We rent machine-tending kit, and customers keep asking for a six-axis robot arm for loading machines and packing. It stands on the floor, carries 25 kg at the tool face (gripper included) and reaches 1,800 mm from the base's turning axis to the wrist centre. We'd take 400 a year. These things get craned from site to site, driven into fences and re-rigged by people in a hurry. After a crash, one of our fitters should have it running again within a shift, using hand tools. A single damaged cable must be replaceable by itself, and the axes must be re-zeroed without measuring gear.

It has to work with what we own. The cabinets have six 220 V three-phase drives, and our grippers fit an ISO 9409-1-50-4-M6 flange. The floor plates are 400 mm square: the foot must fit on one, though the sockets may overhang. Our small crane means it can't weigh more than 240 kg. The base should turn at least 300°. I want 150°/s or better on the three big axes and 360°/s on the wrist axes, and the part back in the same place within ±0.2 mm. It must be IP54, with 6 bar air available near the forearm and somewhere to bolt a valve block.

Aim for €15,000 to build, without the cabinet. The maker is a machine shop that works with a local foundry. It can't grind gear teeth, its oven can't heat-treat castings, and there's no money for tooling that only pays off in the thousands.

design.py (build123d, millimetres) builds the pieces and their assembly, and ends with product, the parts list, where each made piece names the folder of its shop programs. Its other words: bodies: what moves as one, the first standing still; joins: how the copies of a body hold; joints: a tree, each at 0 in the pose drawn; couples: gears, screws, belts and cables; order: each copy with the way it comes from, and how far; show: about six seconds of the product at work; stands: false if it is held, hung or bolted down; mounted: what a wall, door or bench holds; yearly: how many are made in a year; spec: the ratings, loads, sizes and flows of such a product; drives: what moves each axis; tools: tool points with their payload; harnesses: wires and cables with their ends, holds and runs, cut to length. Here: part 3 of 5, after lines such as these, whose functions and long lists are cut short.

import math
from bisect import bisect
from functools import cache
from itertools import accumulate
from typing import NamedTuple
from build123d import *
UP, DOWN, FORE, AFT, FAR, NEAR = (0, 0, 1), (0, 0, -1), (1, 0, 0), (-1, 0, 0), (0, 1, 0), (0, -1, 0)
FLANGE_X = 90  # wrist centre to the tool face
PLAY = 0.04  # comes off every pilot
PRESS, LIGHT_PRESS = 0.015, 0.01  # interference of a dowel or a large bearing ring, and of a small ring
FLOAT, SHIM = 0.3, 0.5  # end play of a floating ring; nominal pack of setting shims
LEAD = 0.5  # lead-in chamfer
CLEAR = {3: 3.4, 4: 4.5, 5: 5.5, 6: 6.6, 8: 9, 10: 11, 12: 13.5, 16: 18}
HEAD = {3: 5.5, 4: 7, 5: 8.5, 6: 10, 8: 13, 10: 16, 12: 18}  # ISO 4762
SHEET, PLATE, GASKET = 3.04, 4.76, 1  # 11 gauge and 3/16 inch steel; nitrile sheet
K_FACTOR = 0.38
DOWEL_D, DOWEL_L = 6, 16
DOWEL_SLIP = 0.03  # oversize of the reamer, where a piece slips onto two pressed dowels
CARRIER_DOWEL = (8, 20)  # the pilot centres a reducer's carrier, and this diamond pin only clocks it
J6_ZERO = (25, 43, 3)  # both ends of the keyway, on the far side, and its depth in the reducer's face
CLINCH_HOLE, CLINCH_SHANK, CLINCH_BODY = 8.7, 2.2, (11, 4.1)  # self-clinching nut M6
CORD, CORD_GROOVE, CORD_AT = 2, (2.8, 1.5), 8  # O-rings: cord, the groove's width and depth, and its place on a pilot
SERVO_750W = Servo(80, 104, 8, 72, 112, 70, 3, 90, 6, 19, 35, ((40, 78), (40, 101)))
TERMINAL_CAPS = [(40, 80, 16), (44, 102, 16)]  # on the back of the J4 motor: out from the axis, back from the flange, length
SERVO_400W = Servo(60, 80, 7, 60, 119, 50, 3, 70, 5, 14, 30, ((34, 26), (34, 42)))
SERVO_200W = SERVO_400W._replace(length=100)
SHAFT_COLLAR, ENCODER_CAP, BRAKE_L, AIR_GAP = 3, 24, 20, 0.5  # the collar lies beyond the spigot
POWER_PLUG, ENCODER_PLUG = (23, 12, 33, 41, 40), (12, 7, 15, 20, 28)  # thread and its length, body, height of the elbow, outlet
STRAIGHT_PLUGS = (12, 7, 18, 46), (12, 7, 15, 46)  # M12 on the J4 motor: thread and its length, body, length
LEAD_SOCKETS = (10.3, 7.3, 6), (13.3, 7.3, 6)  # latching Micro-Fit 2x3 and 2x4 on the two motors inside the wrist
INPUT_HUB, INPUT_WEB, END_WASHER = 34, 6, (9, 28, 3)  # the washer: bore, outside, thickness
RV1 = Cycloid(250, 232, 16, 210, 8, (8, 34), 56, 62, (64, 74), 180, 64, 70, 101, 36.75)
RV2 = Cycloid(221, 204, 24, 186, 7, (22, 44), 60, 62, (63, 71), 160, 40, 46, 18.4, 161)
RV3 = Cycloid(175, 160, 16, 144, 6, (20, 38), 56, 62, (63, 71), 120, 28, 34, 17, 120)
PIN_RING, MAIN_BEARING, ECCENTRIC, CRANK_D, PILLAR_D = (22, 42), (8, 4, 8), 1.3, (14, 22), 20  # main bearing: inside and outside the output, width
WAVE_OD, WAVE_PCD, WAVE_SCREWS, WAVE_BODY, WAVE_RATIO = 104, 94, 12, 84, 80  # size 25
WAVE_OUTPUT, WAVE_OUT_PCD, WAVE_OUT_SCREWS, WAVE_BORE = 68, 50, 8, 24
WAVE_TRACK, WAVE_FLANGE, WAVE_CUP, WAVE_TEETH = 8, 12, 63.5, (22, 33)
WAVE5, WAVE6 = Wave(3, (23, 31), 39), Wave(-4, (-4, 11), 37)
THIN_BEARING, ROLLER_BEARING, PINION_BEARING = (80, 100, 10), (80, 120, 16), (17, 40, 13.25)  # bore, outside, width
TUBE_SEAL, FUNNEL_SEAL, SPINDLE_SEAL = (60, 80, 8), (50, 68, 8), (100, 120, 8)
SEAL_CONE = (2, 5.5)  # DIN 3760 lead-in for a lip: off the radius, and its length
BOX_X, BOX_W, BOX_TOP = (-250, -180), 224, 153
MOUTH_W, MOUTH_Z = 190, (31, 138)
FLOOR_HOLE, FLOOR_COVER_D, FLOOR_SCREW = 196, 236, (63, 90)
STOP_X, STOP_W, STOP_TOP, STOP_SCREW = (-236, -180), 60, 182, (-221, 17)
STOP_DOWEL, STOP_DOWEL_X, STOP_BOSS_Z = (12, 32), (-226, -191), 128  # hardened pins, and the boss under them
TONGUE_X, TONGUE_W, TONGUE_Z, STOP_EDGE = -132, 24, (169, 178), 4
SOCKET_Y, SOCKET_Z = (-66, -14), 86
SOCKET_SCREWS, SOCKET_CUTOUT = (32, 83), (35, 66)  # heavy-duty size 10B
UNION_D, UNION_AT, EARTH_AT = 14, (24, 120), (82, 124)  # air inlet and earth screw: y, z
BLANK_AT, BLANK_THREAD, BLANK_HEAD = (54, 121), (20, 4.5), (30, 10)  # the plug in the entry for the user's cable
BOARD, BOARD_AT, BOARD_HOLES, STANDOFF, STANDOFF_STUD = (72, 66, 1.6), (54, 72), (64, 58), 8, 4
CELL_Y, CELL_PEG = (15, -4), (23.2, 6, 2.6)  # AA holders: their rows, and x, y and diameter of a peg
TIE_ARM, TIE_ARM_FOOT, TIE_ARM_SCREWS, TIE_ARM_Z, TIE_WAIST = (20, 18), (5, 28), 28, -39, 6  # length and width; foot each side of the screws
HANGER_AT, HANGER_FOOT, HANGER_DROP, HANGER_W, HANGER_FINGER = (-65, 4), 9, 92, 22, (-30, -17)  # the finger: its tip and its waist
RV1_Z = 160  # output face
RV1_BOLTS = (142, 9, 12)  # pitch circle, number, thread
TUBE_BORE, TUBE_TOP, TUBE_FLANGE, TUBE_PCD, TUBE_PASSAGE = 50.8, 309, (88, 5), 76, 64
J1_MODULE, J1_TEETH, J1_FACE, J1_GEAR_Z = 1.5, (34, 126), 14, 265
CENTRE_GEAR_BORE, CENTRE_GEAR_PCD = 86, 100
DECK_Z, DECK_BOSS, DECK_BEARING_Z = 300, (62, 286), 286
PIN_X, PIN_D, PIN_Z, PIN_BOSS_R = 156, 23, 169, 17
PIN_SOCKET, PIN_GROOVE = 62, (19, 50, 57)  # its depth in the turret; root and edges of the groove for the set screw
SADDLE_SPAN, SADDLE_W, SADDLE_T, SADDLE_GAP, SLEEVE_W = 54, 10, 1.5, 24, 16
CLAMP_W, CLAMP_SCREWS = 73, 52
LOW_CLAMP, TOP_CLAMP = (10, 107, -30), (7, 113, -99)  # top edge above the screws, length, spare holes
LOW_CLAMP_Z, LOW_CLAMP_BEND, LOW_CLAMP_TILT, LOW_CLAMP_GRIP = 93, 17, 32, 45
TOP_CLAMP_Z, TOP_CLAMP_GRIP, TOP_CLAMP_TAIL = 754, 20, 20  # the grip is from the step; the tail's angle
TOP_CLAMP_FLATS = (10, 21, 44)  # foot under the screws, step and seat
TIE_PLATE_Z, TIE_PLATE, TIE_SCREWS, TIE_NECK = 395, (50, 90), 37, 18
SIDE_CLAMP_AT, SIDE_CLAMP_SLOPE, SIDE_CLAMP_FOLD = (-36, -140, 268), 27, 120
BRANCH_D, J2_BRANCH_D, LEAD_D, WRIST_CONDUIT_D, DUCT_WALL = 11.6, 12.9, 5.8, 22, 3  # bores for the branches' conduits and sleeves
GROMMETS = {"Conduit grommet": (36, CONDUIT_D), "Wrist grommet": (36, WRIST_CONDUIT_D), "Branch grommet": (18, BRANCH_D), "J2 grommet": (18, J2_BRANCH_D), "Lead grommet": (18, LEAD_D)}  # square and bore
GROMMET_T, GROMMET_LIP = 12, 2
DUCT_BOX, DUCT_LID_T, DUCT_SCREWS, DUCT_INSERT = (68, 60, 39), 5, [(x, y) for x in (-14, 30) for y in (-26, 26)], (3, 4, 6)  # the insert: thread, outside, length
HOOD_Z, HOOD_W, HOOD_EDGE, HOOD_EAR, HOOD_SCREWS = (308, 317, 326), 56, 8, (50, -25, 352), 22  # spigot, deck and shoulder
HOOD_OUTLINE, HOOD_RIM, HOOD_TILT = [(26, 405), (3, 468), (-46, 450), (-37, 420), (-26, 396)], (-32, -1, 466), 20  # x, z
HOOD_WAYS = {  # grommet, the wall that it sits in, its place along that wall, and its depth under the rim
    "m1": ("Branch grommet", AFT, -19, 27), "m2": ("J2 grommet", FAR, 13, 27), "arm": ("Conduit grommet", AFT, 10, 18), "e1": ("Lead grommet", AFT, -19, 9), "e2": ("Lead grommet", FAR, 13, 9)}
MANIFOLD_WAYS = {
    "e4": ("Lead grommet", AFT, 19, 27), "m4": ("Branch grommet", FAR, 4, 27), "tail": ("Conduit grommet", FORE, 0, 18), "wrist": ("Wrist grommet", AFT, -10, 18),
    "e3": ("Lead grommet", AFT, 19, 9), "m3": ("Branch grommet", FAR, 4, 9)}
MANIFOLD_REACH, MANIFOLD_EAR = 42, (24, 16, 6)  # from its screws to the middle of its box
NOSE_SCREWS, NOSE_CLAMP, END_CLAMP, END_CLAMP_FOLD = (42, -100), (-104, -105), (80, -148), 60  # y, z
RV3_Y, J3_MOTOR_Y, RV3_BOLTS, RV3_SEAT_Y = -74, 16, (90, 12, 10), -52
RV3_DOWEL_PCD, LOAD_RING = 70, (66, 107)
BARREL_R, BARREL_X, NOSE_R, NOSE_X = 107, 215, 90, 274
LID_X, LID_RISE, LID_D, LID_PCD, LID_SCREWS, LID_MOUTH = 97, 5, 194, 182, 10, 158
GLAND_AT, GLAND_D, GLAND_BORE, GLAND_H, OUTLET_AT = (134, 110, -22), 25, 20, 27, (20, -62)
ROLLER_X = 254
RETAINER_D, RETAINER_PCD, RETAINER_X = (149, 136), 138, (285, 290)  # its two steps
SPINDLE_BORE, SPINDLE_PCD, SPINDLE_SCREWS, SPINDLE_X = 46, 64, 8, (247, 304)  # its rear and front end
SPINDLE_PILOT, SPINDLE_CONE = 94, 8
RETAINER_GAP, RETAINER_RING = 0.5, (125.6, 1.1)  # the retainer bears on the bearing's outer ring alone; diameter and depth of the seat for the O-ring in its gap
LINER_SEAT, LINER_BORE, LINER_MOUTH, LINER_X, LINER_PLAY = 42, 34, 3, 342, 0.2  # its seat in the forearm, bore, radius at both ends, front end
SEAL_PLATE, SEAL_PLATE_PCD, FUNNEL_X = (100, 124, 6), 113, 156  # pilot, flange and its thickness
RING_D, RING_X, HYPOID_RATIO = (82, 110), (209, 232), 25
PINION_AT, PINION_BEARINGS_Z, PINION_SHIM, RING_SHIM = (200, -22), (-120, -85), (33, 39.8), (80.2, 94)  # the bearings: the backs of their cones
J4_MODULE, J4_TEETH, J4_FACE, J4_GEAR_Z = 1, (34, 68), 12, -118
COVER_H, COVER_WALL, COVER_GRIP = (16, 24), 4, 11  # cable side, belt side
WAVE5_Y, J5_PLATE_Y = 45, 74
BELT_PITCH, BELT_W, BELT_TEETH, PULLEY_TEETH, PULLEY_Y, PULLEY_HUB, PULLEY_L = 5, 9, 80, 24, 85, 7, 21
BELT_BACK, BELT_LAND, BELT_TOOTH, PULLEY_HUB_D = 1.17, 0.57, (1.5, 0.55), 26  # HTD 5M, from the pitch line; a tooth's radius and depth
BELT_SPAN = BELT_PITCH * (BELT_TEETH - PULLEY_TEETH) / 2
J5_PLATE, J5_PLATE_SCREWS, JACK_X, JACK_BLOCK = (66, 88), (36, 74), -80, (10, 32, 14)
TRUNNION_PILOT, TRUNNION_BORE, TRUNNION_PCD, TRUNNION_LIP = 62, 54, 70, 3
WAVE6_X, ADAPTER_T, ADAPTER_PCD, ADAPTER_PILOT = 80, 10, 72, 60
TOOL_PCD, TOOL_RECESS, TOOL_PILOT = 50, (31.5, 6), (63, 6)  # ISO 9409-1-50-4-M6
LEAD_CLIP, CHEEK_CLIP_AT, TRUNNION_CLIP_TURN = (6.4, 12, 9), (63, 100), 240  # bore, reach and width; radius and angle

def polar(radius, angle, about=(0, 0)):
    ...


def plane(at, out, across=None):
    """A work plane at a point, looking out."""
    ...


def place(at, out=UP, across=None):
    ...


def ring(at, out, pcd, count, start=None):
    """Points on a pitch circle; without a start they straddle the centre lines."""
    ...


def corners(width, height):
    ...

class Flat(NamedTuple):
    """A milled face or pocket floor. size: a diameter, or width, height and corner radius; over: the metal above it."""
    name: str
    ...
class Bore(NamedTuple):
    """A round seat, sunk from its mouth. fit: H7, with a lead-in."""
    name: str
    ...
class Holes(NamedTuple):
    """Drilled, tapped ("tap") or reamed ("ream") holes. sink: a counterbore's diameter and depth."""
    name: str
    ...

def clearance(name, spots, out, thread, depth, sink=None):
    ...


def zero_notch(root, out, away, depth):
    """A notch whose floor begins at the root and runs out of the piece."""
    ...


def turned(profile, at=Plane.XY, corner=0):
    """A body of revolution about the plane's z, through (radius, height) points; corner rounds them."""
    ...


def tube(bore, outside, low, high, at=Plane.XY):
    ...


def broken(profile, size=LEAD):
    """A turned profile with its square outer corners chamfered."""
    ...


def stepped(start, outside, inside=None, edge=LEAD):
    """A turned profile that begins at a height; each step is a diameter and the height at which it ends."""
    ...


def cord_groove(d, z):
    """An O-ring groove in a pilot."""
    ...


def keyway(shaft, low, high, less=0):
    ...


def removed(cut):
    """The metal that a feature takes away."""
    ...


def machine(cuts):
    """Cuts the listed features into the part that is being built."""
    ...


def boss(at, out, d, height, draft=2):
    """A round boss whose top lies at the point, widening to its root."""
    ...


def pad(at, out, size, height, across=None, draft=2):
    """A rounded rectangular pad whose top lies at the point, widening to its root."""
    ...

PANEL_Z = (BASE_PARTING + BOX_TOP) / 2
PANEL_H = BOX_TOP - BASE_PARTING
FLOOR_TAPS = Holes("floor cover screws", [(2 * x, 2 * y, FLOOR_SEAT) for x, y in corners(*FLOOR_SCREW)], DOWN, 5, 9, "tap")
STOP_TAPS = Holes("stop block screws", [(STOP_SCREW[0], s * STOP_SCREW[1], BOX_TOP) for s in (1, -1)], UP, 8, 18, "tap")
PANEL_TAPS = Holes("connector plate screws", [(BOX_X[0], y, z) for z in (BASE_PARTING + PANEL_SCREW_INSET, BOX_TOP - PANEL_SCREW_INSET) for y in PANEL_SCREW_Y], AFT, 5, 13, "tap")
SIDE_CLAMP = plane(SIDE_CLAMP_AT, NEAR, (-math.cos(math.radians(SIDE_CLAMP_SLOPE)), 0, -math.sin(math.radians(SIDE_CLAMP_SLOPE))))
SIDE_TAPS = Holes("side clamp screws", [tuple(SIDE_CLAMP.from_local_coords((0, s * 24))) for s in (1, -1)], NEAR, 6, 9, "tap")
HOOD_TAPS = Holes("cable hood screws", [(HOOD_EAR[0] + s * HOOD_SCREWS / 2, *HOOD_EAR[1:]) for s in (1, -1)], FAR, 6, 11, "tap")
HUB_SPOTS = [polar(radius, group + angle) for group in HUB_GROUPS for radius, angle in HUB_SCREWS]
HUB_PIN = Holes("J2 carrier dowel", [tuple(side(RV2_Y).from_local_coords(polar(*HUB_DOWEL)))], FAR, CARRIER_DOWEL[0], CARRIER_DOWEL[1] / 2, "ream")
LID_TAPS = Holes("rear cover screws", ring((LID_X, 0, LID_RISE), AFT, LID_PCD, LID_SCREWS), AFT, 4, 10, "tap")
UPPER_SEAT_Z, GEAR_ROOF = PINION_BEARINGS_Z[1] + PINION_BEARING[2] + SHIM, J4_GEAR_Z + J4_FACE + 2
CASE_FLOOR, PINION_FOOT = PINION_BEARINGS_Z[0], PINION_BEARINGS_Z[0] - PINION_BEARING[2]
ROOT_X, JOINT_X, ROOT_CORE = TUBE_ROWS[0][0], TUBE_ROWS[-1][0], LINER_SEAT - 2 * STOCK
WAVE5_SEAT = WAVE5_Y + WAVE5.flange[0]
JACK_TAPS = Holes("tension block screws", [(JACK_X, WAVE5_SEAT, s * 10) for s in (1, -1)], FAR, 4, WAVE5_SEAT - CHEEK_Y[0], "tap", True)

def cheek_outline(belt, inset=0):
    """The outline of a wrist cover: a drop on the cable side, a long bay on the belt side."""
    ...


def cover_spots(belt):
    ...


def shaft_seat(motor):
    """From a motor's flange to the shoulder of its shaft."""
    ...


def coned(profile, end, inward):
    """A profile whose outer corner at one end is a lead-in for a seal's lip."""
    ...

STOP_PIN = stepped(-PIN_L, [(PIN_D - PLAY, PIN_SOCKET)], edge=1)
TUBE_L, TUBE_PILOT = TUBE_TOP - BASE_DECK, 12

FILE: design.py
CABLE_TUBE = broken(coned(stepped(-TUBE_FLANGE[1], [(TUBE_FLANGE[0], 0), (TUBE_SEAL[0] - PLAY, TUBE_L)], [(TUBE_BORE, TUBE_L)], 0), TUBE_L, -1), 1.2)
TUBE_HOLES = clearance("cable tube screws", ring((0, 0, -TUBE_FLANGE[1]), DOWN, TUBE_PCD, 4), DOWN, 5, TUBE_FLANGE[1])
SPINDLE_L, SPINDLE_SEAT = SPINDLE_X[1] - SPINDLE_X[0], ROLLER_X + ROLLER_BEARING[2] - SPINDLE_X[0]
SPINDLE_TRACK = (SPINDLE_SEAT + 2, ROOT_X - SPINDLE_X[0] - SPINDLE_CONE)

SPINDLE_NOSE = [((SPINDLE_SEAL[0] - PLAY) / 2, z) for z in SPINDLE_TRACK] + [((SPINDLE_PILOT - PLAY) / 2, z) for z in (SPINDLE_TRACK[1] + SPINDLE_CONE, SPINDLE_L)]  # seal track, lead-in cone and pilot
SPINDLE = broken([(ROLLER_BEARING[0] / 2, 0), (ROLLER_BEARING[0] / 2, SPINDLE_SEAT), (RING_SHIM[1] / 2, SPINDLE_SEAT), (RING_SHIM[1] / 2, SPINDLE_TRACK[0]), *SPINDLE_NOSE, (SPINDLE_BORE / 2, SPINDLE_L), (SPINDLE_BORE / 2, 0)])
RING_TAPS = Holes("ring gear screws", ring((0, 0, 0), DOWN, SPINDLE_PCD, 4, 0), DOWN, 5, 12, "tap")
SPINDLE_PIN = Holes("forearm dowel", [(0, SPINDLE_PCD / 2, SPINDLE_L)], UP, DOWEL_D, DOWEL_L / 2 + 1, "ream")
SPINDLE_HOLES = clearance("spindle screws", ring((0, 0, SPINDLE_L), UP, SPINDLE_PCD, SPINDLE_SCREWS), UP, 8, SPINDLE_L)
FUNNEL_L, FUNNEL_BORE, FUNNEL_GRIP, FUNNEL_PRESS = SPINDLE_X[0] - FUNNEL_X, 38.1, 24, 0.08
FUNNEL = broken(coned(stepped(-FUNNEL_L, [(FUNNEL_SEAL[0] - PLAY, 0), (SPINDLE_BORE + FUNNEL_PRESS, FUNNEL_GRIP)], [(FUNNEL_BORE, FUNNEL_GRIP)], 0), -FUNNEL_L, 1), 0.8)
LINER_ENDS = SPINDLE_X[0] + FUNNEL_GRIP + FLOAT - SPINDLE_X[1], LINER_X - SPINDLE_X[1]  # from its shoulder
LINER_OUTSIDE = stepped(LINER_ENDS[0], [(SPINDLE_BORE - LINER_PLAY, 0), (LINER_SEAT - LINER_PLAY, LINER_ENDS[1])])[:-2]
LINER = LINER_OUTSIDE + [(LINER_BORE / 2 + r, end + z) for end, r, z in ((LINER_ENDS[1], LINER_MOUTH, 0), (LINER_ENDS[1], 0, -LINER_MOUTH), (LINER_ENDS[0], 0, LINER_MOUTH), (LINER_ENDS[0], LINER_MOUTH, 0))]
SEAL_PLATE_L, FUNNEL_SEAL_Z = SEAL_PLATE[2] + 9.5, 4
SEAL_PLATE_CORD = SEAL_PLATE[2] + 5
SEAL_PLATE_PROFILE = stepped(0, [SEAL_PLATE[1:], (SEAL_PLATE[0] - PLAY, SEAL_PLATE_L)], [(FUNNEL_SEAL[1], FUNNEL_SEAL_Z + FUNNEL_SEAL[2]), (FUNNEL_SEAL[0] + 6, SEAL_PLATE_L)])
SEAL_PLATE_HOLES = clearance("seal plate screws", ring((0, 0, 0), DOWN, SEAL_PLATE_PCD, 4), DOWN, 4, SEAL_PLATE[2])
ELBOW_TIE_TAPS = Holes("tie arm screws", [(s * TIE_ARM_SCREWS / 2, TIE_ARM_Z, 0) for s in (1, -1)], DOWN, 4, 9, "tap")
RETAINER_H, RETAINER_GRIP = [x - NOSE_X for x in RETAINER_X], 6
RETAINER = stepped(ROLLER_X + ROLLER_BEARING[2] - NOSE_X, [(ROLLER_BEARING[1] - 3 * PLAY, RETAINER_GAP), *zip(RETAINER_D, RETAINER_H)],
                   [(SPINDLE_SEAL[0] + 6, RETAINER_H[1] - SPINDLE_SEAL[2] - LEAD), (SPINDLE_SEAL[1], RETAINER_H[1])])
RETAINER_HOLES = clearance("retainer screws", ring((0, 0, RETAINER_H[1]), UP, RETAINER_PCD, 12), UP, 5, RETAINER_H[1], (9, RETAINER_H[1] - RETAINER_GRIP))
TRUNNION_L = THIN_BEARING[2] + TRUNNION_LIP
TRUNNION = stepped(-6, [(TRUNNION_PILOT - PLAY, 0), (THIN_BEARING[0] + PRESS, THIN_BEARING[2]), (THIN_BEARING[0] + 6, TRUNNION_L)], [(TRUNNION_BORE, TRUNNION_L)], 0.8)
TRUNNION_HOLES = clearance("trunnion screws", ring((0, 0, TRUNNION_L), UP, TRUNNION_PCD, 6), UP, 4, TRUNNION_L)
TRUNNION_CLIP_TAP = Holes("lead clip screw", [(*polar(TRUNNION_PCD / 2, TRUNNION_CLIP_TURN), TRUNNION_L)], UP, 4, TRUNNION_L, "tap", True)
ADAPTER = stepped(-2, [(ADAPTER_PILOT - PLAY, 0), (WAVE_BODY - 0.4, ADAPTER_T)], [(SERVO_200W.pilot, ADAPTER_T)])
ADAPTER_HOLES = clearance("adapter screws", ring((0, 0, ADAPTER_T), UP, ADAPTER_PCD, 4, 0), UP, 4, ADAPTER_T, (8, 4.5))
ADAPTER_TAPS = Holes("J6 motor screws", ring((0, 0, ADAPTER_T), UP, SERVO_200W.pcd, 4), UP, 5, ADAPTER_T, "tap", True)
TOOL_T = FLANGE_X - WAVE6_X
TOOL_FLANGE = stepped(-3, [(WAVE_BORE - PLAY, 0), (WAVE_OUTPUT, TOOL_T - TOOL_PILOT[1]), (TOOL_PILOT[0] - PLAY / 2, TOOL_T)])
TOOL_HOLES = clearance("flange screws", ring((0, 0, TOOL_T), UP, WAVE_OUT_PCD, WAVE_OUT_SCREWS), UP, 5, TOOL_T, (9, 5.5))
TOOL_CUTS = [  # ISO 9409-1-50-4-M6
    Bore("tool pilot", (0, 0, TOOL_T), UP, *TOOL_RECESS, fit=True),
    Holes("tool screws", ring((0, 0, TOOL_T), UP, TOOL_PCD, 4), UP, 6, TOOL_T, "tap", True),
    Holes("tool dowel", [(0, TOOL_PCD / 2, TOOL_T)], UP, 6, TOOL_T, "ream", True),
    TOOL_HOLES, zero_notch((J6_ZERO[0], 0, -WAVE6.nose - J6_ZERO[2]), UP, FORE, TOOL_T + WAVE6.nose + J6_ZERO[2]),
]


def make_stop_pin():
    with BuildPart() as pin:
        add(turned(STOP_PIN))
        add(tube(PIN_GROOVE[0], PIN_D, *PIN_GROOVE[1:]), mode=Mode.SUBTRACT)
    return pin.part


def make_cable_tube():
    with BuildPart() as sleeve:
        add(turned(CABLE_TUBE))
        add(cord_groove(TUBE_SEAL[0], TUBE_PILOT), mode=Mode.SUBTRACT)
        machine([TUBE_HOLES])
    return sleeve.part


def make_spindle():
    with BuildPart() as spindle:
        add(turned(SPINDLE))
        machine([SPINDLE_HOLES, RING_TAPS, SPINDLE_PIN])
    return spindle.part


def make_cable_funnel():
    with BuildPart() as funnel:
        add(turned(FUNNEL))
    return funnel.part


def make_cable_liner():
    """Shut in between the funnel and the forearm; it carries the wrist harness past the casting's edge"""
    with BuildPart() as liner:
        add(turned(LINER_OUTSIDE + [(LINER_BORE / 2, end) for end in LINER_ENDS[::-1]]))
        fillet(liner.edges().filter_by(GeomType.CIRCLE).group_by(SortBy.RADIUS)[0], LINER_MOUTH)
    return liner.part


def make_seal_plate():
    with BuildPart() as plate:
        add(turned(SEAL_PLATE_PROFILE))
        add(cord_groove(SEAL_PLATE[0], SEAL_PLATE_CORD), mode=Mode.SUBTRACT)
        machine([SEAL_PLATE_HOLES, ELBOW_TIE_TAPS])
    return plate.part


def make_retainer():
    with BuildPart() as retainer:
        add(turned(RETAINER))
        machine([RETAINER_HOLES])
    return retainer.part


def make_trunnion():
    with BuildPart() as trunnion:
        add(turned(TRUNNION))
        machine([TRUNNION_HOLES, TRUNNION_CLIP_TAP])
    return trunnion.part


def make_motor_adapter():
    with BuildPart() as adapter:
        add(turned(ADAPTER))
        machine([ADAPTER_HOLES, ADAPTER_TAPS])
    return adapter.part


def make_tool_flange():
    with BuildPart() as flange:
        add(turned(TOOL_FLANGE))
        machine(TOOL_CUTS)
    return flange.part


# ======== Milled pieces ========
STOP_L, STOP_H, STOP_REACH = STOP_X[1] - STOP_X[0], STOP_TOP - BOX_TOP, TONGUE_X - STOP_X[1]
STOP_HOLES = clearance("stop block screws", [(x - STOP_X[1], y, STOP_H) for x, y, _ in STOP_TAPS.spots], UP, 8, STOP_H)
STOP_CUTS = [
    Flat("under the tongue", (STOP_REACH / 2 + 6, 0, TONGUE_Z[0] - BOX_TOP), DOWN, (STOP_REACH + 12, STOP_W + 26, 10), TONGUE_Z[0] - BOX_TOP),
    Flat("over the tongue", (STOP_REACH / 2 + 6, 0, TONGUE_Z[1] - BOX_TOP), UP, (STOP_REACH + 12, STOP_W + 26, 10), STOP_TOP - TONGUE_Z[1]),
    *[Flat("beside the tongue", (STOP_REACH / 2 + 6, s * (TONGUE_W / 2 + 16), TONGUE_Z[0] - BOX_TOP - 1), UP, (STOP_REACH + 12, 32, 10), TONGUE_Z[1] - TONGUE_Z[0] + 1) for s in (1, -1)],
    Holes("dowels", [(x - STOP_X[1], 0, 0) for x in STOP_DOWEL_X], DOWN, STOP_DOWEL[0] + DOWEL_SLIP, STOP_DOWEL[1] / 2 + 1, "ream"),
    STOP_HOLES,
]
JACK_H = J5_PLATE_Y + PLATE / 2 - WAVE5_SEAT
JACK_HOLES = clearance("tension block screws", [(0, z, JACK_BLOCK[2]) for _, _, z in JACK_TAPS.spots], UP, 4, JACK_BLOCK[2])
JACK_TAP = Holes("jack screw", [(JACK_BLOCK[0] / 2, 0, JACK_H)], FORE, 4, JACK_BLOCK[0], "tap", True)


def make_stop_block():
    with BuildPart() as block:
        Box(STOP_L, STOP_W, STOP_H, align=(Align.MAX, Align.CENTER, Align.MIN))
        fillet(block.faces().sort_by(Axis.Z)[-1].edges(), STOP_EDGE)
        Box(STOP_REACH, STOP_W, STOP_H, align=(Align.MIN, Align.CENTER, Align.MIN))
        machine(STOP_CUTS)
    return block.part


def make_tension_block():
    with BuildPart() as block:
        Box(*JACK_BLOCK, align=(Align.CENTER, Align.CENTER, Align.MIN))
        machine([JACK_HOLES, JACK_TAP])
    return block.part


# ======== Printed ducts at both ends of the conduit ========
# Each duct ends in a box with a lid. The finished harness is laid into the open box with a slit grommet round each conduit or sleeve, and the lid squeezes the grommets.
DUCT_EAR_T, LIMITER_D, LIMITER_HOLE, HOOD_CORD_Z = 8, 9, 9.3, HOOD_Z[0] + 3.5  # a steel limiter in each ear takes its screw's preload
HOOD_GAP = 1  # between the hood's spigot and the end of the cable tube, round which it turns
HOOD_BOX = Pos(*HOOD_RIM) * Rot(0, -HOOD_TILT, 0)
INSERT_HOLES = Holes("lid inserts", [(x, y, 0) for x, y in DUCT_SCREWS], UP, DUCT_INSERT[1], DUCT_INSERT[2] + 2)


def grommet_places(ways):
    """The middle of each grommet in its box; the way out is z."""
    walls = [(size - GROMMET_T) / 2 - GROMMET_LIP for size in DUCT_BOX[:2]]
    return {name: place((out[0] * walls[0] or along, out[1] * walls[1] or along, -depth), out) for name, (_, out, along, depth) in ways.items()}


def duct_box(inset):
    """z = 0 is the rim."""
    length, width, depth = DUCT_BOX
    return pad((0, 0, 0), UP, (length - 2 * inset, width - 2 * inset, GROMMET_LIP), depth - inset, draft=0)


def add_frames(ways, at=Location()):
    """The frames into which the grommets drop from the rim, and the bosses for the lid's screws."""
    frames, slots = [boss(spot, UP, 2 * DUCT_INSERT[1] - 0.4, 2 * DUCT_INSERT[2], 0) for spot in INSERT_HOLES.spots], removed(INSERT_HOLES)
    for (grommet, out, _, depth), middle in zip(ways.values(), grommet_places(ways).values()):
        top, size, lips = middle.position + Vector(UP) * depth, GROMMETS[grommet][0], 2 * GROMMET_LIP
        frames.append(pad(top, UP, (GROMMET_T + lips, size + lips, GROMMET_LIP), DUCT_BOX[2], out, 0))
        slots += [pad(top, UP, (GROMMET_T, size, LEAD), depth + size / 2, out, 0), pad(top, UP, (GROMMET_T + lips + 1, size - lips, 0.2), depth + size / 2 - GROMMET_LIP, out, 0)]
    for shapes, mode in ((frames, Mode.ADD), (slots, Mode.SUBTRACT)):
        for shape in shapes:
            add(shape.moved(at), mode=mode)


def hood_body(inset):
    with BuildPart() as body:
        with BuildSketch(Plane.XZ) as outline:
            Polygon(*HOOD_OUTLINE, *[(x, HOOD_Z[2]) for x, _ in (HOOD_OUTLINE[-1], HOOD_OUTLINE[0])], align=None)
            fillet(outline.vertices(), HOOD_EDGE + 1)
            if inset:
                offset(amount=-inset)
        extrude(amount=HOOD_W / 2 - inset, both=True)
        fillet([edge for face in body.faces().filter_by(Plane.XZ) for edge in face.edges()], HOOD_EDGE - inset)
    return body.part


def make_cable_hood():
    """Closes the J1 cable tube, and carries the length in which the wires twist on up the axis"""
    (foot, deck, shoulder), r, neck = HOOD_Z, TUBE_PASSAGE / 2 - 0.1, HOOD_OUTLINE[0][0] - 1
    skirt = [(TUBE_SEAL[0] / 2 + HOOD_GAP - SEAL_CONE[0] * (1 - (TUBE_TOP - z) / SEAL_CONE[1]), z) for z in (foot, TUBE_TOP + HOOD_GAP)]
    with BuildPart() as hood:
        add(hood_body(0))
        add(duct_box(0).moved(HOOD_BOX))
        add(turned([(0, foot), (r - LEAD, foot), (r, foot + LEAD), (r, deck + 3), (neck, shoulder + HOOD_EDGE + 4), (0, shoulder + HOOD_EDGE + 4)]))
        add(pad(Vector(HOOD_EAR) - Vector(6, 0, 0), NEAR, (56, 24, 4), DUCT_EAR_T, draft=0))
        add(hood_body(DUCT_WALL), mode=Mode.SUBTRACT)
        add(duct_box(DUCT_WALL).moved(HOOD_BOX), mode=Mode.SUBTRACT)
        add(turned([(0, foot), *skirt, (TUBE_BORE / 2 + 1, TUBE_TOP + HOOD_GAP), (neck - DUCT_WALL, shoulder + HOOD_EDGE + 4), (0, shoulder + HOOD_EDGE + 4)]), mode=Mode.SUBTRACT)
        add(cord_groove(TUBE_PASSAGE, HOOD_CORD_Z), mode=Mode.SUBTRACT)
        add_frames(HOOD_WAYS, HOOD_BOX)
        machine([Holes("limiters", HOOD_TAPS.spots, NEAR, LIMITER_HOLE, DUCT_EAR_T)])
    return hood.part


def make_conduit_manifold():
    """The conduit ends in it, and its two ears are screwed to the nose bracket"""
    ears = [(MANIFOLD_REACH, y, -DUCT_BOX[2]) for y, _ in pair(SADDLE_SPAN)]
    with BuildPart() as manifold:
        add(duct_box(0))
        add([pad((x - (MANIFOLD_EAR[0] - MANIFOLD_EAR[1]) / 2, y, z), DOWN, MANIFOLD_EAR, DUCT_EAR_T, draft=0) for x, y, z in ears])
        add(duct_box(DUCT_WALL), mode=Mode.SUBTRACT)
        add_frames(MANIFOLD_WAYS)
        machine([Holes("limiters", ears, DOWN, LIMITER_HOLE, DUCT_EAR_T)])
    return manifold.part


def duct_lid_blank():
    with BuildSketch() as blank:
        RectangleRounded(*DUCT_BOX[:2], GROMMET_LIP)
        add(discs(DUCT_SCREWS, CLEAR[DUCT_INSERT[0]]), mode=Mode.SUBTRACT)
    return blank.sketch


def make_duct_lid():
    with BuildPart() as lid:
        extrude(duct_lid_blank(), amount=DUCT_LID_T)
        chamfer(lid.faces().sort_by(Axis.Z)[-1].outer_wire().edges(), 1)
    return lid.part


# ======== Sheet pieces: a flat blank, its holes and its bends ========
class Bend(NamedTuple):
    """A bend of one thickness' inside radius that begins at a point of the blank; way: toward its flange."""
    at: tuple
    way: float
    angle: float

    @property
    def allowance(self):
        return math.radians(abs(self.angle)) * (1 + K_FACTOR) * SHEET

    @property
    def root(self):
        return plane((*self.at, 0), UP, (*polar(1, self.way), 0))

    @property
    def axis(self):
        return Axis((*self.at, 2 * SHEET if self.angle > 0 else -SHEET), self.root.y_dir * -math.copysign(1, self.angle))

    @property
    def fold(self):
        """What takes the flat flange to its bent place."""
        centre = self.axis.position
        return Location(centre, self.axis.direction, abs(self.angle)) * Location(-centre - self.root.x_dir * self.allowance)

    def beyond(self, distance):
        return polar(self.allowance + distance, self.way, self.at)


def folded(blank, holes=(), bends=(), thickness=SHEET):
    with BuildPart() as sheet:
        extrude(blank, amount=thickness, dir=UP)
        for bend in bends:
            past = Solid.make_box(400, 400, 400).moved(bend.root.location * Pos(0, -200, -200))
            edge = (sheet.part & past).faces().sort_by(Axis(bend.root.origin, bend.root.x_dir))[0]
            flange = sheet.part & past.moved(Location(bend.root.x_dir * bend.allowance))
            add(past, mode=Mode.SUBTRACT)
            add([Solid.revolve(edge, abs(bend.angle), bend.axis), flange.moved(bend.fold)])
        machine(holes)
    return sheet.part


def plate_taps(name, spots, thread):
    return Holes(name, [(x, y, PLATE) for x, y in spots], UP, thread, PLATE, "tap", True)


def saddle_seats(at, turn, count=2, bend=None):
    """Where saddles stand on a bracket; the conduit runs along their y."""
    face = Pos(*at) * Rot(180, 0, 0) if bend and bend.angle > 90 else Pos(*at, SHEET)
    return [(bend.fold * face if bend else face) * Rot(0, 0, turn) * Pos(0, (k - (count - 1) / 2) * SADDLE_GAP) for k in range(count)]


def clinch_holes(seats):
    return [Holes("clinch nuts", [tuple((seat * Pos(*spot)).position) for spot in pair(SADDLE_SPAN)], tuple(seat.z_axis.direction), CLINCH_HOLE, SHEET, through=True) for seat in seats]


def pair(span, y=0):
    return [(span / 2, y), (-span / 2, y)]


def discs(spots, d):
    with BuildSketch() as holes:
        with Locations(*spots):
            Circle(d / 2)
    return holes.sketch


SIDE_BEND, LOW_BEND = Bend((57, 12), 0, SIDE_CLAMP_FOLD), Bend((0, -LOW_CLAMP_BEND), -90, LOW_CLAMP_TILT)
NOSE_DROP, END_DROP = NOSE_CLAMP[1] - NOSE_SCREWS[1], END_CLAMP[1] - NOSE_SCREWS[1]
FLAP_BEND, END_BEND = Bend((NOSE_CLAMP[0] - SADDLE_GAP, NOSE_DROP), 180, -90), Bend((END_CLAMP[0], END_DROP), 0, -END_CLAMP_FOLD)
TIE_BEND, HANGER_BEND = Bend((0, TIE_ARM_FOOT[1]), 90, 90), Bend((0, HANGER_FOOT), 90, 90)
SIDE_SEATS = saddle_seats(SIDE_BEND.beyond(28), -90, bend=SIDE_BEND)
LOW_SEATS = saddle_seats(LOW_BEND.beyond(LOW_CLAMP_GRIP), 0, bend=LOW_BEND)
FOOT_BEND = Bend((0, -TOP_CLAMP_FLATS[0]), -90, 90)
STEP_BEND = Bend(FOOT_BEND.beyond(TOP_CLAMP_FLATS[1]), -90, -90)
TOP_BENDS = [Bend(STEP_BEND.beyond(TOP_CLAMP_FLATS[2]), -90, -TOP_CLAMP_TAIL), STEP_BEND, FOOT_BEND]
TOP_SEATS = [FOOT_BEND.fold * seat for seat in saddle_seats(STEP_BEND.beyond(TOP_CLAMP_GRIP), 0, bend=STEP_BEND)]
NOSE_SEATS = saddle_seats((NOSE_CLAMP[0], NOSE_DROP), -90) + saddle_seats(END_BEND.beyond(32), -90, 1, END_BEND)
SOCKET_SPOTS = [(y, SOCKET_Z - PANEL_Z) for y in SOCKET_Y]
SOCKET_TAPS = plate_taps("socket screws", [(x + u, y + v) for x, y in SOCKET_SPOTS for u, v in corners(*SOCKET_SCREWS)], 4)
STANDOFF_TAPS = plate_taps("standoffs", [(BOARD_AT[0] + u, BOARD_AT[1] - PANEL_Z + v) for u, v in corners(*BOARD_HOLES)], 3)
BLANK_TAP = plate_taps("user's cable entry", [(BLANK_AT[0], BLANK_AT[1] - PANEL_Z)], BLANK_THREAD[0])._replace(fine=1.5)
LOAD_RING_HOLES = clearance("J3 carrier screws", ring((0, 0, PLATE), UP, *RV3_BOLTS[:2]), UP, RV3_BOLTS[2], PLATE)
EARTH_TAP = plate_taps("earth screw", [(EARTH_AT[0], EARTH_AT[1] - PANEL_Z)], 5)
CONNECTOR_TAPS = [SOCKET_TAPS, STANDOFF_TAPS, BLANK_TAP, EARTH_TAP]
J5_MOTOR_TAPS = Holes("J5 motor screws", ring((0, 0, PLATE), UP, SERVO_400W.pcd, 4), UP, 5, PLATE, "tap", True)


def side_bracket_blank():
    (fold, middle), tip = SIDE_BEND.at, SIDE_BEND.beyond(52)[0]
    with BuildSketch() as blank:
        spine = [(-18, 3), (20, 3), (fold - 12, middle), (tip, middle)]
        Polygon(*[(x, y - CLAMP_W / 2) for x, y in spine], *[(x, y + CLAMP_W / 2) for x, y in spine[::-1]], align=None)
        fillet(blank.vertices(), 5)
        add(discs([tuple(SIDE_CLAMP.to_local_coords(Vector(p)))[:2] for p in SIDE_TAPS.spots], CLEAR[6]), mode=Mode.SUBTRACT)
    return blank.sketch


def clamp_plate_blank(top, length, spare):
    """spare: where the two holes for further ties lie."""
    with BuildSketch() as blank:
        with Locations((0, top - length / 2)):
            RectangleRounded(CLAMP_W, length, 4)
        add([discs(pair(CLAMP_SCREWS), CLEAR[6]), discs(pair(CLAMP_SCREWS, spare), 5)], mode=Mode.SUBTRACT)
    return blank.sketch


def tie_plate_blank():
    with BuildSketch() as blank:
        Rectangle(*TIE_PLATE)
        with Locations(*corners(TIE_PLATE[0], 2 * TIE_NECK)):
            Rectangle(TIE_PLATE[0] - 14, 9, mode=Mode.SUBTRACT)
        fillet(blank.vertices(), 4)
        add(discs(pair(TIE_SCREWS), CLEAR[6]), mode=Mode.SUBTRACT)
    return blank.sketch


def nose_bracket_blank():
    flap, wing, tab, half = FLAP_BEND.beyond(16)[0], NOSE_CLAMP[0] + 40, END_BEND.beyond(44)[0], CLAMP_W / 2 - 1
    with BuildSketch() as blank:
        Polygon((flap, NOSE_DROP - half), (0, NOSE_DROP - half), (NOSE_SCREWS[0], END_DROP - half), (tab, END_DROP - half), (tab, END_DROP + half), (NOSE_SCREWS[0] + 14, END_DROP + half),
                (NOSE_SCREWS[0] + 14, 14), (wing, 14), (wing, NOSE_DROP + half), (flap, NOSE_DROP + half), align=None)
        fillet(blank.vertices(), 5)
        add(discs(pair(2 * NOSE_SCREWS[0]), CLEAR[6]), mode=Mode.SUBTRACT)
    return blank.sketch


def tie_arm_blank():
    foot, tip, half = TIE_ARM_SCREWS / 2 + TIE_ARM_FOOT[0], TIE_BEND.beyond(TIE_ARM[0])[1], TIE_ARM[1] / 2
    edge = [(foot, -TIE_ARM_FOOT[0]), (foot, TIE_ARM_FOOT[0]), (half, 3 * TIE_ARM_FOOT[0]), (half, tip)]
    with BuildSketch() as blank:
        Polygon(*edge, *[(-x, y) for x, y in edge[::-1]], align=None)
        fillet(blank.vertices(), TIE_ARM_FOOT[0])
        add([discs(pair(TIE_ARM_SCREWS), CLEAR[4]), discs(pair(TIE_ARM[1], tip - TIE_ARM[0] / 2), TIE_WAIST)], mode=Mode.SUBTRACT)
    return blank.sketch


def tie_hanger_blank():
    foot, shoulder, end = TIE_ARM_SCREWS / 2 + TIE_ARM_FOOT[0], HANGER_BEND.beyond(14)[1], HANGER_BEND.beyond(HANGER_DROP)[1]
    (tip, waist), back, finger = HANGER_FINGER, foot - HANGER_W, end - HANGER_W
    with BuildSketch() as blank:
        Polygon((foot, -TIE_ARM_FOOT[0]), (foot, end), (tip, end), (tip, finger), (back, finger), (back, shoulder + 30), (-foot, shoulder), (-foot, -TIE_ARM_FOOT[0]), align=None)
        fillet(blank.vertices(), TIE_ARM_FOOT[0])
        add([discs(pair(TIE_ARM_SCREWS), CLEAR[4]), discs([(waist, finger), (waist, end)], TIE_WAIST)], mode=Mode.SUBTRACT)
    return blank.sketch


def load_ring_blank():
    """Spreads the J3 carrier screws' preload over the casting"""
    with BuildSketch() as blank:
        Circle(LOAD_RING[1] / 2)
        Circle(LOAD_RING[0] / 2, mode=Mode.SUBTRACT)
    return blank.sketch


def panel_blank(gasket=False):
    with BuildSketch() as blank:
        RectangleRounded(BOX_W - 2, PANEL_H - 1, 5)
        add(discs([(y, z - PANEL_Z) for _, y, z in PANEL_TAPS.spots], CLEAR[5]), mode=Mode.SUBTRACT)
        if gasket:
            RectangleRounded(MOUTH_W, MOUTH_Z[1] - MOUTH_Z[0], 8, mode=Mode.SUBTRACT)
        else:
            with Locations(*SOCKET_SPOTS):  # heavy-duty size 10B
                RectangleRounded(*SOCKET_CUTOUT, 3, mode=Mode.SUBTRACT)
            add(discs([(UNION_AT[0], UNION_AT[1] - PANEL_Z)], UNION_D + 0.5), mode=Mode.SUBTRACT)
    return blank.sketch


def floor_cover_blank(gasket=False):
    with BuildSketch() as blank:
        Circle(FLOOR_COVER_D / 2)
        add(discs([p[:2] for p in FLOOR_TAPS.spots], CLEAR[5]), mode=Mode.SUBTRACT)
        if gasket:
            Circle(FLOOR_HOLE / 2, mode=Mode.SUBTRACT)
    return blank.sketch


def rear_cover_blank(gasket=False):
    with BuildSketch() as blank:
        Circle(LID_D / 2)
        add(discs([(y, z - LID_RISE) for _, y, z in LID_TAPS.spots], CLEAR[4]), mode=Mode.SUBTRACT)
        add(discs([(0, 0)], LID_PCD - 14) if gasket else discs([OUTLET_AT], UNION_D + 0.5), mode=Mode.SUBTRACT)
    return blank.sketch


def cover_gasket_blank(belt):
    with BuildSketch() as window:
        add(cheek_outline(belt, COVER_WALL + 1))
        add(discs(cover_spots(belt), 16 if belt else 26), mode=Mode.SUBTRACT)
    with BuildSketch() as blank:
        add(cheek_outline(belt))
        add([window.sketch, discs(cover_spots(belt), CLEAR[4])], mode=Mode.SUBTRACT)
    return blank.sketch


def motor_plate_blank():
    with BuildSketch() as blank:
        RectangleRounded(*J5_PLATE, 7)
        Circle(SERVO_400W.pilot / 2 + 0.15, mode=Mode.SUBTRACT)
        with Locations(*corners(*J5_PLATE_SCREWS)):
            SlotOverall(10, 4.8, mode=Mode.SUBTRACT)
    return blank.sketch


def make_side_bracket():
    return folded(side_bracket_blank(), clinch_holes(SIDE_SEATS), [SIDE_BEND])


def make_lower_clamp_plate():
    return folded(clamp_plate_blank(*LOW_CLAMP), clinch_holes(LOW_SEATS), [LOW_BEND])


def make_upper_clamp_plate():
    return folded(clamp_plate_blank(*TOP_CLAMP), clinch_holes(TOP_SEATS), TOP_BENDS)


def make_tie_plate():
    return folded(tie_plate_blank())


def make_nose_bracket():
    return folded(nose_bracket_blank(), clinch_holes(NOSE_SEATS), [FLAP_BEND, END_BEND])


def make_tie_arm():
    return folded(tie_arm_blank(), bends=[TIE_BEND])


def make_tie_hanger():
    return folded(tie_hanger_blank(), bends=[HANGER_BEND])


def make_load_ring():
    return folded(load_ring_blank(), [LOAD_RING_HOLES], thickness=PLATE)


def make_connector_plate():
    return folded(panel_blank(), CONNECTOR_TAPS, thickness=PLATE)


def make_floor_cover():
    return folded(floor_cover_blank())


def make_rear_cover():
    return folded(rear_cover_blank())


def make_motor_plate():
    return folded(motor_plate_blank(), [J5_MOTOR_TAPS], thickness=PLATE)


def make_connector_gasket():
    return folded(panel_blank(gasket=True), thickness=GASKET)


def make_floor_gasket():
    return folded(floor_cover_blank(gasket=True), thickness=GASKET)


def make_rear_gasket():
    return folded(rear_cover_blank(gasket=True), thickness=GASKET)


def make_cable_cover_gasket():
    return folded(cover_gasket_blank(False), thickness=GASKET)


def make_belt_cover_gasket():
    return folded(cover_gasket_blank(True), thickness=GASKET)


def make_duct_gasket():
    return folded(duct_lid_blank(), thickness=GASKET)


def make_battery_board():
    with BuildPart() as board:
        with BuildSketch():
            Rectangle(*BOARD[:2])
            add([discs(corners(*BOARD_HOLES), 3.2), discs([(s * CELL_PEG[0], y - s * CELL_PEG[1]) for y in CELL_Y for s in (1, -1)], CELL_PEG[2])], mode=Mode.SUBTRACT)
        extrude(amount=BOARD[2])
    return board.part


# ======== Bought: servo motors. z = 0 is the flange's face, the shaft points to -z, the sockets to +x ========
def large(motor):
    return motor.flange > 100


def screwed_plugs(motor):
    """The sealed power and encoder plugs of a motor that stands in the open."""
    return (POWER_PLUG, ENCODER_PLUG) if large(motor) else STRAIGHT_PLUGS if motor == SERVO_750W else (None, None)


def servo_rooms(motor):
    """Bore of the stator and of the tail, and where the brake and the encoder begin."""
    encoder = motor.length - ENCODER_CAP
    return motor.body / 2, motor.body * 0.75, encoder - BRAKE_L, encoder

def make_servo_stator(motor):
    bore, room, brake, encoder = servo_rooms(motor)
    with BuildPart() as stator:
        with BuildSketch():
            Rectangle(motor.flange, motor.flange)
            Circle(motor.corner / 2, mode=Mode.INTERSECT)
            with PolarLocations(motor.pcd / 2, 4, 45):
                Circle(CLEAR[motor.screw] / 2, mode=Mode.SUBTRACT)
        extrude(amount=motor.plate)
        for low, high, less in ((motor.plate, brake, 1), (brake, encoder, 0), (encoder, motor.length, 18 if large(motor) else 1)):
            with BuildSketch(Plane.XY.offset(low)):
                Rectangle(motor.body - less, motor.body - less)
                with PolarLocations(motor.pcd / 2 + 6, 4, 45):
                    Circle(HEAD[motor.screw] / 2 + 7, mode=Mode.SUBTRACT)
                with PolarLocations((motor.body - less) / 2, 3, 90, 270), GridLocations(0, motor.body / 3, 1, 2):
                    Rectangle(2, 3, mode=Mode.SUBTRACT)
            extrude(amount=high - low)
        add(turned(stepped(-motor.spigot, [(motor.pilot - PLAY, 1)])))
        for (out, back), plug, (width, height, depth) in zip(motor.sockets, screwed_plugs(motor), LEAD_SOCKETS):
            mouth = plane((out, 0, back), FORE)
            if plug:
                add([pad(mouth.origin, FORE, (2.2 * plug[0], 2.9 * plug[0] - 15, 4), out - room / 2 - 2), tube(0, plug[0], 0, plug[1], mouth)])
            else:
                add(pad(mouth.origin, FORE, (width + 3, height + 3, 1), depth + 3, draft=0))
                add(pad(mouth.origin, FORE, (width, height, 0.2), depth, draft=0), mode=Mode.SUBTRACT)
        if motor == SERVO_750W:  # terminal caps, and the screws of the encoder's cap
            add([pad((0, -out, back), NEAR, (24, length, 3), out - room / 2 - 2, draft=10) for out, back, length in TERMINAL_CAPS])
            add([boss((x, y, motor.length + 2), UP, 4, 3, 20) for x, y in corners(motor.body - 10, motor.body / 2)])
        add(turned(stepped(-motor.spigot, [(motor.shaft + 6.2, motor.plate), (bore, brake), (room, motor.length - 3)], edge=0)), mode=Mode.SUBTRACT)
        if large(motor):
            add(cord_groove(motor.pilot, -motor.spigot / 2), mode=Mode.SUBTRACT)
    return stator.part


def end_tap(motor):
    return Holes("end screw", [(0, 0, -motor.reach)], DOWN, motor.screw, 2.5 * motor.screw, "tap")


def make_servo_rotor(motor):
    bore, room, brake, encoder = servo_rooms(motor)
    with BuildPart() as rotor:
        add(turned(stepped(-motor.reach, [(motor.shaft, -shaft_seat(motor)), (motor.shaft + 6, motor.plate + 0.1), (bore - 2 * AIR_GAP, brake - 0.1),
                                          (motor.shaft, encoder + 8), (room - 12, encoder + 10)], edge=0.3)))
        add(keyway(motor.shaft, 2 - motor.reach, -shaft_seat(motor) - 2, 0.3))
        machine([end_tap(motor)])
    return rotor.part


def make_servo_brake(motor):
    _, room, brake, encoder = servo_rooms(motor)
    with BuildPart() as pot:
        add(turned(stepped(brake, [(room, brake + 11), (room - 8, brake + 15), (room, encoder)], [(motor.shaft + 0.4, encoder)])))
    return pot.part


def make_servo_encoder(motor):
    _, room, _, encoder = servo_rooms(motor)
    with BuildPart() as head:
        add(turned(stepped(encoder, [(room, encoder + 13), (room - 14, encoder + 17)], [(room - 10, encoder + 11), (0, encoder + 17)], 0)))
    return head.part


def make_angled_plug(plug):
    thread, length, body, elbow, outlet = plug
    with BuildPart() as shell:
        with BuildLine(Plane.XZ) as path:
            FilletPolyline((0, length), (0, elbow), (outlet - 12, elbow), radius=body / 2 + 1)
        with BuildSketch(Plane.XY.offset(length)):
            Circle(body / 2)
        sweep(path=path.line)
        add(turned(stepped(0, [(body + 4, length + 4)], [(thread, length), (0, length + 4)])))
        add(turned(stepped(outlet - 13, [(body - 4, outlet)]), plane((0, 0, elbow), FORE)))
    return shell.part


def make_straight_plug(plug):
    thread, length, body, overall = plug
    with BuildPart() as shell:
        add(turned(stepped(0, [(body, length + 4), (body - 2, overall - 10), (body, overall)], [(thread, length), (0, overall)])))
    return shell.part


# ======== Bought: cycloidal reducers. z = 0 is the output face, and the unit lies behind it along +z ========
RV_TAPS = {
    RV1: Holes("carrier bolts", ring((0, 0, 0), UP, *RV1_BOLTS[:2], 0), DOWN, RV1_BOLTS[2], 18, "tap"),
    RV2: Holes("carrier screws", [(x, -z, 0) for x, z in HUB_SPOTS], DOWN, 8, 15, "tap"),
    RV3: Holes("carrier screws", ring((0, 0, 0), UP, *RV3_BOLTS[:2]), DOWN, RV3_BOLTS[2], 16, "tap"),
}
RV_PINS = {rv: [Holes("carrier dowel", spots, DOWN, CARRIER_DOWEL[0], CARRIER_DOWEL[1] / 2 + 1, "ream")]
           for rv, spots in ((RV2, [(x, -z, 0) for x, _, z in HUB_PIN.spots]), (RV3, ring((0, 0, 0), UP, RV3_DOWEL_PCD, 1, 0)))}
CENTRE_SEAT, CENTRE_TOP, CENTRE_FOOT = J1_GEAR_Z - RV1_Z, DECK_BEARING_Z - RV1_Z, RV1.length - THIN_BEARING[2]
CENTRE_TAPS = Holes("centre gear screws", ring((0, 0, CENTRE_SEAT), UP, CENTRE_GEAR_PCD, 6), UP, 5, 12, "tap", True)


def case_holes(rv):
    return clearance("case screws", ring((0, 0, rv.flange[0]), DOWN, rv.pcd, rv.screws), DOWN, 8, rv.flange[1] - rv.flange[0], (14, 9) if rv.nose == rv.flange[0] else None)


def crank_places(rv):
    return PolarLocations(rv.crank, 3, 90, rotate=False).local_locations


def main_bearing_places():
    return [Pos(0, 0, PIN_RING[0] - MAIN_BEARING[2]), Pos(0, 0, PIN_RING[1])]


def disc_places():
    middle = sum(PIN_RING) / 2
    return [Pos(0, 0, middle) * Rot(0, turn, 0) * Pos(0, 0, 0.5) for turn in (0, 180)]


def make_reducer_case(rv):
    seat = rv.output + 2 * MAIN_BEARING[1]
    with BuildPart() as case:
        add(turned(stepped(rv.nose, [(rv.body, rv.flange[0])] * (rv.nose < rv.flange[0]) + [(rv.od, rv.flange[1]), (rv.body - PLAY, rv.tail)],
                           [(seat, PIN_RING[0]), (rv.output, PIN_RING[1]), (seat, rv.tail)])))
        add(cord_groove(rv.body, rv.flange[1] + CORD_AT), mode=Mode.SUBTRACT)
        machine([case_holes(rv)])
    return case.part


def make_reducer_carrier(rv):
    seat, width = rv.output - 2 * MAIN_BEARING[0], MAIN_BEARING[2]
    with BuildPart() as carrier:
        add(turned(stepped(0, [(rv.output - PLAY, PIN_RING[0] - width), (seat, PIN_RING[0])], [(rv.bore, PIN_RING[0])])))
        add(turned(stepped(PIN_RING[1], [(seat, PIN_RING[1] + width), (rv.output - 4, rv.length)], [(rv.bore, rv.length)])))
        with Locations((0, 0, sum(PIN_RING) / 2)), PolarLocations(rv.crank + 4, 3, 30):
            Cylinder(PILLAR_D / 2, PIN_RING[1] - PIN_RING[0])
        add([tube(0, CRANK_D[0], PIN_RING[0] - 4, rv.length).moved(at) for at in crank_places(rv)], mode=Mode.SUBTRACT)
        if rv == RV1:
            add(tube(0, THIN_BEARING[1], CENTRE_FOOT, rv.length), mode=Mode.SUBTRACT)
            add(tube(0, THIN_BEARING[1] - 6, CENTRE_FOOT - 1, rv.length), mode=Mode.SUBTRACT)
        machine([RV_TAPS[rv], *RV_PINS.get(rv, [])])
    return carrier.part


def make_reducer_disc(rv):
    """Drawn to its pitch circle"""
    with BuildPart() as disc:
        with BuildSketch(Plane.XY.shift_origin((ECCENTRIC, 0, 0))):
            Circle(rv.output / 2 - ECCENTRIC - 0.2)
            Circle(rv.bore / 2 + 2 * ECCENTRIC, mode=Mode.SUBTRACT)
            with Locations(*crank_places(rv)):
                Circle(CRANK_D[1] / 2, mode=Mode.SUBTRACT)
            with PolarLocations(rv.crank + 4, 3, 30):
                Circle(PILLAR_D / 2 + ECCENTRIC + 0.5, mode=Mode.SUBTRACT)
        extrude(amount=(PIN_RING[1] - PIN_RING[0]) / 2 - 0.5)
    return disc.part


def make_reducer_crank(rv):
    middle = sum(PIN_RING) / 2
    with BuildPart() as crank:
        add([tube(0, CRANK_D[0], PIN_RING[0] - 4, rv.spur[0]), tube(0, 2 * rv.crank - rv.sun - 0.5, *rv.spur)])
        add([tube(0, CRANK_D[1], *span).moved(Pos(s * ECCENTRIC, 0)) for s, span in ((-1, (PIN_RING[0], middle)), (1, (middle, PIN_RING[1])))])
    return crank.part


def make_main_bearing(rv):
    inside, outside, width = MAIN_BEARING
    with BuildPart() as bearing:
        add(turned(stepped(0, [(rv.output + 2 * outside, width)], [(rv.output - 2 * inside + 0.1, width)], 1)))
    return bearing.part


def make_centre_pinion():
    """The hollow input gear of the J1 reducer."""
    journal, shoulder = THIN_BEARING[0] + PRESS, CENTRE_GEAR_BORE - PLAY
    with BuildPart() as pinion:
        add(turned(stepped(CENTRE_FOOT, [(journal, RV1.length), (shoulder, RV1.spur[0]), (RV1.sun, RV1.spur[1]), (shoulder, CENTRE_SEAT - CENTRE_TAPS.depth), (CENTRE_GEAR_PCD + 12, CENTRE_SEAT),
                                         (shoulder, CENTRE_TOP), (journal, CENTRE_TOP + THIN_BEARING[2])], [(RV1.bore, CENTRE_TOP + THIN_BEARING[2])])))
        machine([CENTRE_TAPS])
    return pinion.part


def make_input_gear(rv, motor, length):
    """z = 0 bears on the shoulder of the motor's shaft. The teeth are cut on a stem beyond the shaft's end, and the end screw goes through it."""
    socket = motor.reach - shaft_seat(motor) + 1
    with BuildPart() as gear:
        add(turned(stepped(0, [(INPUT_HUB, socket + INPUT_WEB), (rv.sun, length)], [(motor.shaft, socket), (CLEAR[motor.screw], length)])))
        add(keyway(motor.shaft, 0, socket), mode=Mode.SUBTRACT)
    return gear.part


# ======== Bought: strain wave reducers, placed like the cycloidal ones ========
WAVE_TAPS = Holes("output screws", ring((0, 0, 0), UP, WAVE_OUT_PCD, WAVE_OUT_SCREWS), DOWN, 5, 9, "tap")
WAVE6_BACK_TAPS = Holes("adapter screws", ring((0, 0, WAVE6.length), UP, ADAPTER_PCD, 4, 0), UP, 4, 8, "tap")
WAVE6_NOTCH = zero_notch((-J6_ZERO[1], 0, WAVE6.nose + J6_ZERO[2]), DOWN, FORE, J6_ZERO[2])
J5_SHAFT_END = PULLEY_Y + PULLEY_L - 2 - WAVE5_Y
J6_SHAFT_SEAT = WAVE6.length + ADAPTER_T - shaft_seat(SERVO_200W)
J6_SHAFT_END = WAVE6.length + ADAPTER_T - SERVO_200W.reach


def wave_holes(wave):
    if wave == WAVE5:
        return clearance("case screws", ring((0, 0, wave.flange[1]), UP, WAVE_PCD, WAVE_SCREWS), UP, 4, wave.flange[1] - wave.flange[0])
    return clearance("case screws", ring((0, 0, wave.flange[0]), DOWN, WAVE_PCD, WAVE_SCREWS), DOWN, 4, wave.flange[1] - wave.flange[0], (7.6, 4.5))


def make_wave_case(wave):
    """Circular spline, with the outer ring of the crossed roller bearing."""
    pilot, track, low = WAVE_BODY - PLAY, WAVE_OUTPUT + 0.4, WAVE_TEETH[0]
    outside = [(pilot, wave.flange[0])] * (wave.nose < wave.flange[0]) + [(WAVE_OD, wave.flange[1]), (pilot, wave.length)]
    back = SERVO_400W.shaft + 6.2 if wave == WAVE5 else ADAPTER_PILOT
    with BuildPart() as case:
        add(turned(stepped(wave.nose, outside, [(track, low), (WAVE_CUP + 0.4, WAVE_TEETH[1] + 1), (back, wave.length)], 0.3)))
        add(roller_track(WAVE_OUTPUT, WAVE_TRACK, 3.1), mode=Mode.SUBTRACT)
        machine([wave_holes(wave)] + [WAVE6_BACK_TAPS, WAVE6_NOTCH] * (wave == WAVE6))
    return case.part


def make_flexspline():
    """With the output flange."""
    with BuildPart() as cup:
        add(turned(stepped(0, [(WAVE_OUTPUT - PLAY, WAVE_FLANGE), (WAVE_CUP, WAVE_TEETH[1])], [(WAVE_BORE, WAVE_FLANGE + 1), (WAVE_CUP - 1.6, WAVE_TEETH[1])], 0.3)))
        add(roller_track(WAVE_OUTPUT, WAVE_TRACK, 3))
        machine([WAVE_TAPS])
    return cup.part


def make_wave_generator(wave):
    shaft, cam = SERVO_400W.shaft, (WAVE_CUP - 1.8, WAVE_TEETH[1])
    with BuildPart() as generator:
        if wave == WAVE5:
            add(turned(stepped(WAVE_TEETH[0], [cam, (shaft + 6, PULLEY_Y - WAVE5_Y), (shaft, J5_SHAFT_END)])))
            add(keyway(shaft, PULLEY_Y - WAVE5_Y + 1, J5_SHAFT_END - 2, 0.3))
        else:
            add(turned(stepped(J6_SHAFT_END - 3, [(shaft + 9, WAVE_TEETH[0]), cam, (shaft + 9, J6_SHAFT_SEAT)], [(CLEAR[5], J6_SHAFT_END - 0.5), (shaft, J6_SHAFT_SEAT)])))
            add(keyway(shaft, J6_SHAFT_END, J6_SHAFT_SEAT), mode=Mode.SUBTRACT)
    return generator.part


# ======== Bought: hypoid set, belt drive, bearings and seals ========
RING_SEAT, RING_L = RING_X[1] - RING_X[0], ROLLER_X - SHIM - RING_X[0]
RING_HOLES = clearance("spindle screws", ring((0, 0, RING_SEAT), DOWN, SPINDLE_PCD, SPINDLE_SCREWS), DOWN, 8, SPINDLE_X[0] - RING_X[1])
RING_FIXING = clearance("ring gear screws", ring((0, 0, RING_SEAT), DOWN, SPINDLE_PCD, 4, 0), DOWN, RING_TAPS.d, RING_HOLES.depth)
PULLEY_R = PULLEY_TEETH * BELT_PITCH / (2 * math.pi)
BELT_AT = (PULLEY_HUB + PULLEY_L - BELT_W) / 2


def make_ring_gear():
    """Bought cut and lapped with its pinion. The teeth of both are left off, and the shims set their mesh"""
    with BuildPart() as gear:
        add(turned(stepped(0, [(RING_D[1], RING_SEAT + 6), (ROLLER_BEARING[0] + 14, RING_L)],
                           [(RING_D[0], RING_SEAT), (FUNNEL_SEAL[0] + 1, SPINDLE_X[0] - SHIM - RING_X[0]), (ROLLER_BEARING[0] + PLAY, RING_L)])))
        machine([RING_HOLES, RING_FIXING])
    return gear.part


def make_hypoid_pinion():
    low, high = PINION_FOOT, PINION_BEARINGS_Z[1]
    journal, collar = PINION_BEARING[0], J4_GEAR_Z + J4_FACE - low
    head = -math.sqrt(RING_D[0] ** 2 / 4 - (PINION_AT[1] + journal / 2) ** 2) - low
    with BuildPart() as pinion:
        add(turned(stepped(0, [(journal + LIGHT_PRESS, collar), (journal + 7, high - low), (journal + LIGHT_PRESS, UPPER_SEAT_Z + 1 - low), (journal - 1, head)], edge=0.3)))
        add(keyway(journal, PINION_BEARING[2] + 1, collar - 1, 0.3))
    return pinion.part


def make_pulley(flanged):
    """HTD 5M. The motor's pulley guides the belt; the reducer's has no flanges, so that the belt slides onto it."""
    shaft, rim = SERVO_400W.shaft, PULLEY_R - BELT_LAND
    wheel = [(2 * rim + 6, PULLEY_HUB + 1), (2 * rim, PULLEY_L - 1), (2 * rim + 6, PULLEY_L)] if flanged else [(2 * rim, PULLEY_L)]
    with BuildPart() as pulley:
        add(turned(stepped(0, [(PULLEY_HUB_D, PULLEY_HUB), *wheel], [(shaft, PULLEY_L)], 0.3)))
        with Locations((0, 0, (PULLEY_HUB + PULLEY_L) / 2)), PolarLocations(rim - BELT_TOOTH[1], PULLEY_TEETH):
            Cylinder(BELT_TOOTH[0] + 0.1, PULLEY_L - PULLEY_HUB - 2 * flanged, mode=Mode.SUBTRACT)
        add(keyway(shaft, 0, PULLEY_L), mode=Mode.SUBTRACT)
        machine([PULLEY_TAP])
    return pulley.part


def make_belt():
    land, count = PULLEY_R - BELT_LAND, round(BELT_SPAN / BELT_PITCH)
    row = land - BELT_TOOTH[1]
    teeth = [polar(row, 360 * k / PULLEY_TEETH - 90, (BELT_SPAN / 2, 0)) for k in range(PULLEY_TEETH // 2)] + [(BELT_SPAN / 2 - k * BELT_PITCH, row) for k in range(count)]
    with BuildPart() as belt:
        with BuildSketch():
            SlotCenterToCenter(BELT_SPAN, 2 * (PULLEY_R + BELT_BACK))
            SlotCenterToCenter(BELT_SPAN, 2 * land, mode=Mode.SUBTRACT)
            add(discs([(s * x, s * y) for x, y in teeth for s in (1, -1)], 2 * BELT_TOOTH[0]))
        extrude(amount=BELT_W)
    return belt.part


PULLEY_TAP = Holes("set screw", [(0, PULLEY_HUB_D / 2, PULLEY_HUB / 2)], FAR, 4, (PULLEY_HUB_D - SERVO_400W.shaft) / 2 + 1, "tap", True)


def roller_track(pitch, z, half):
    return turned([(pitch / 2, z - half), (pitch / 2 + half, z), (pitch / 2, z + half), (pitch / 2 - half, z)])
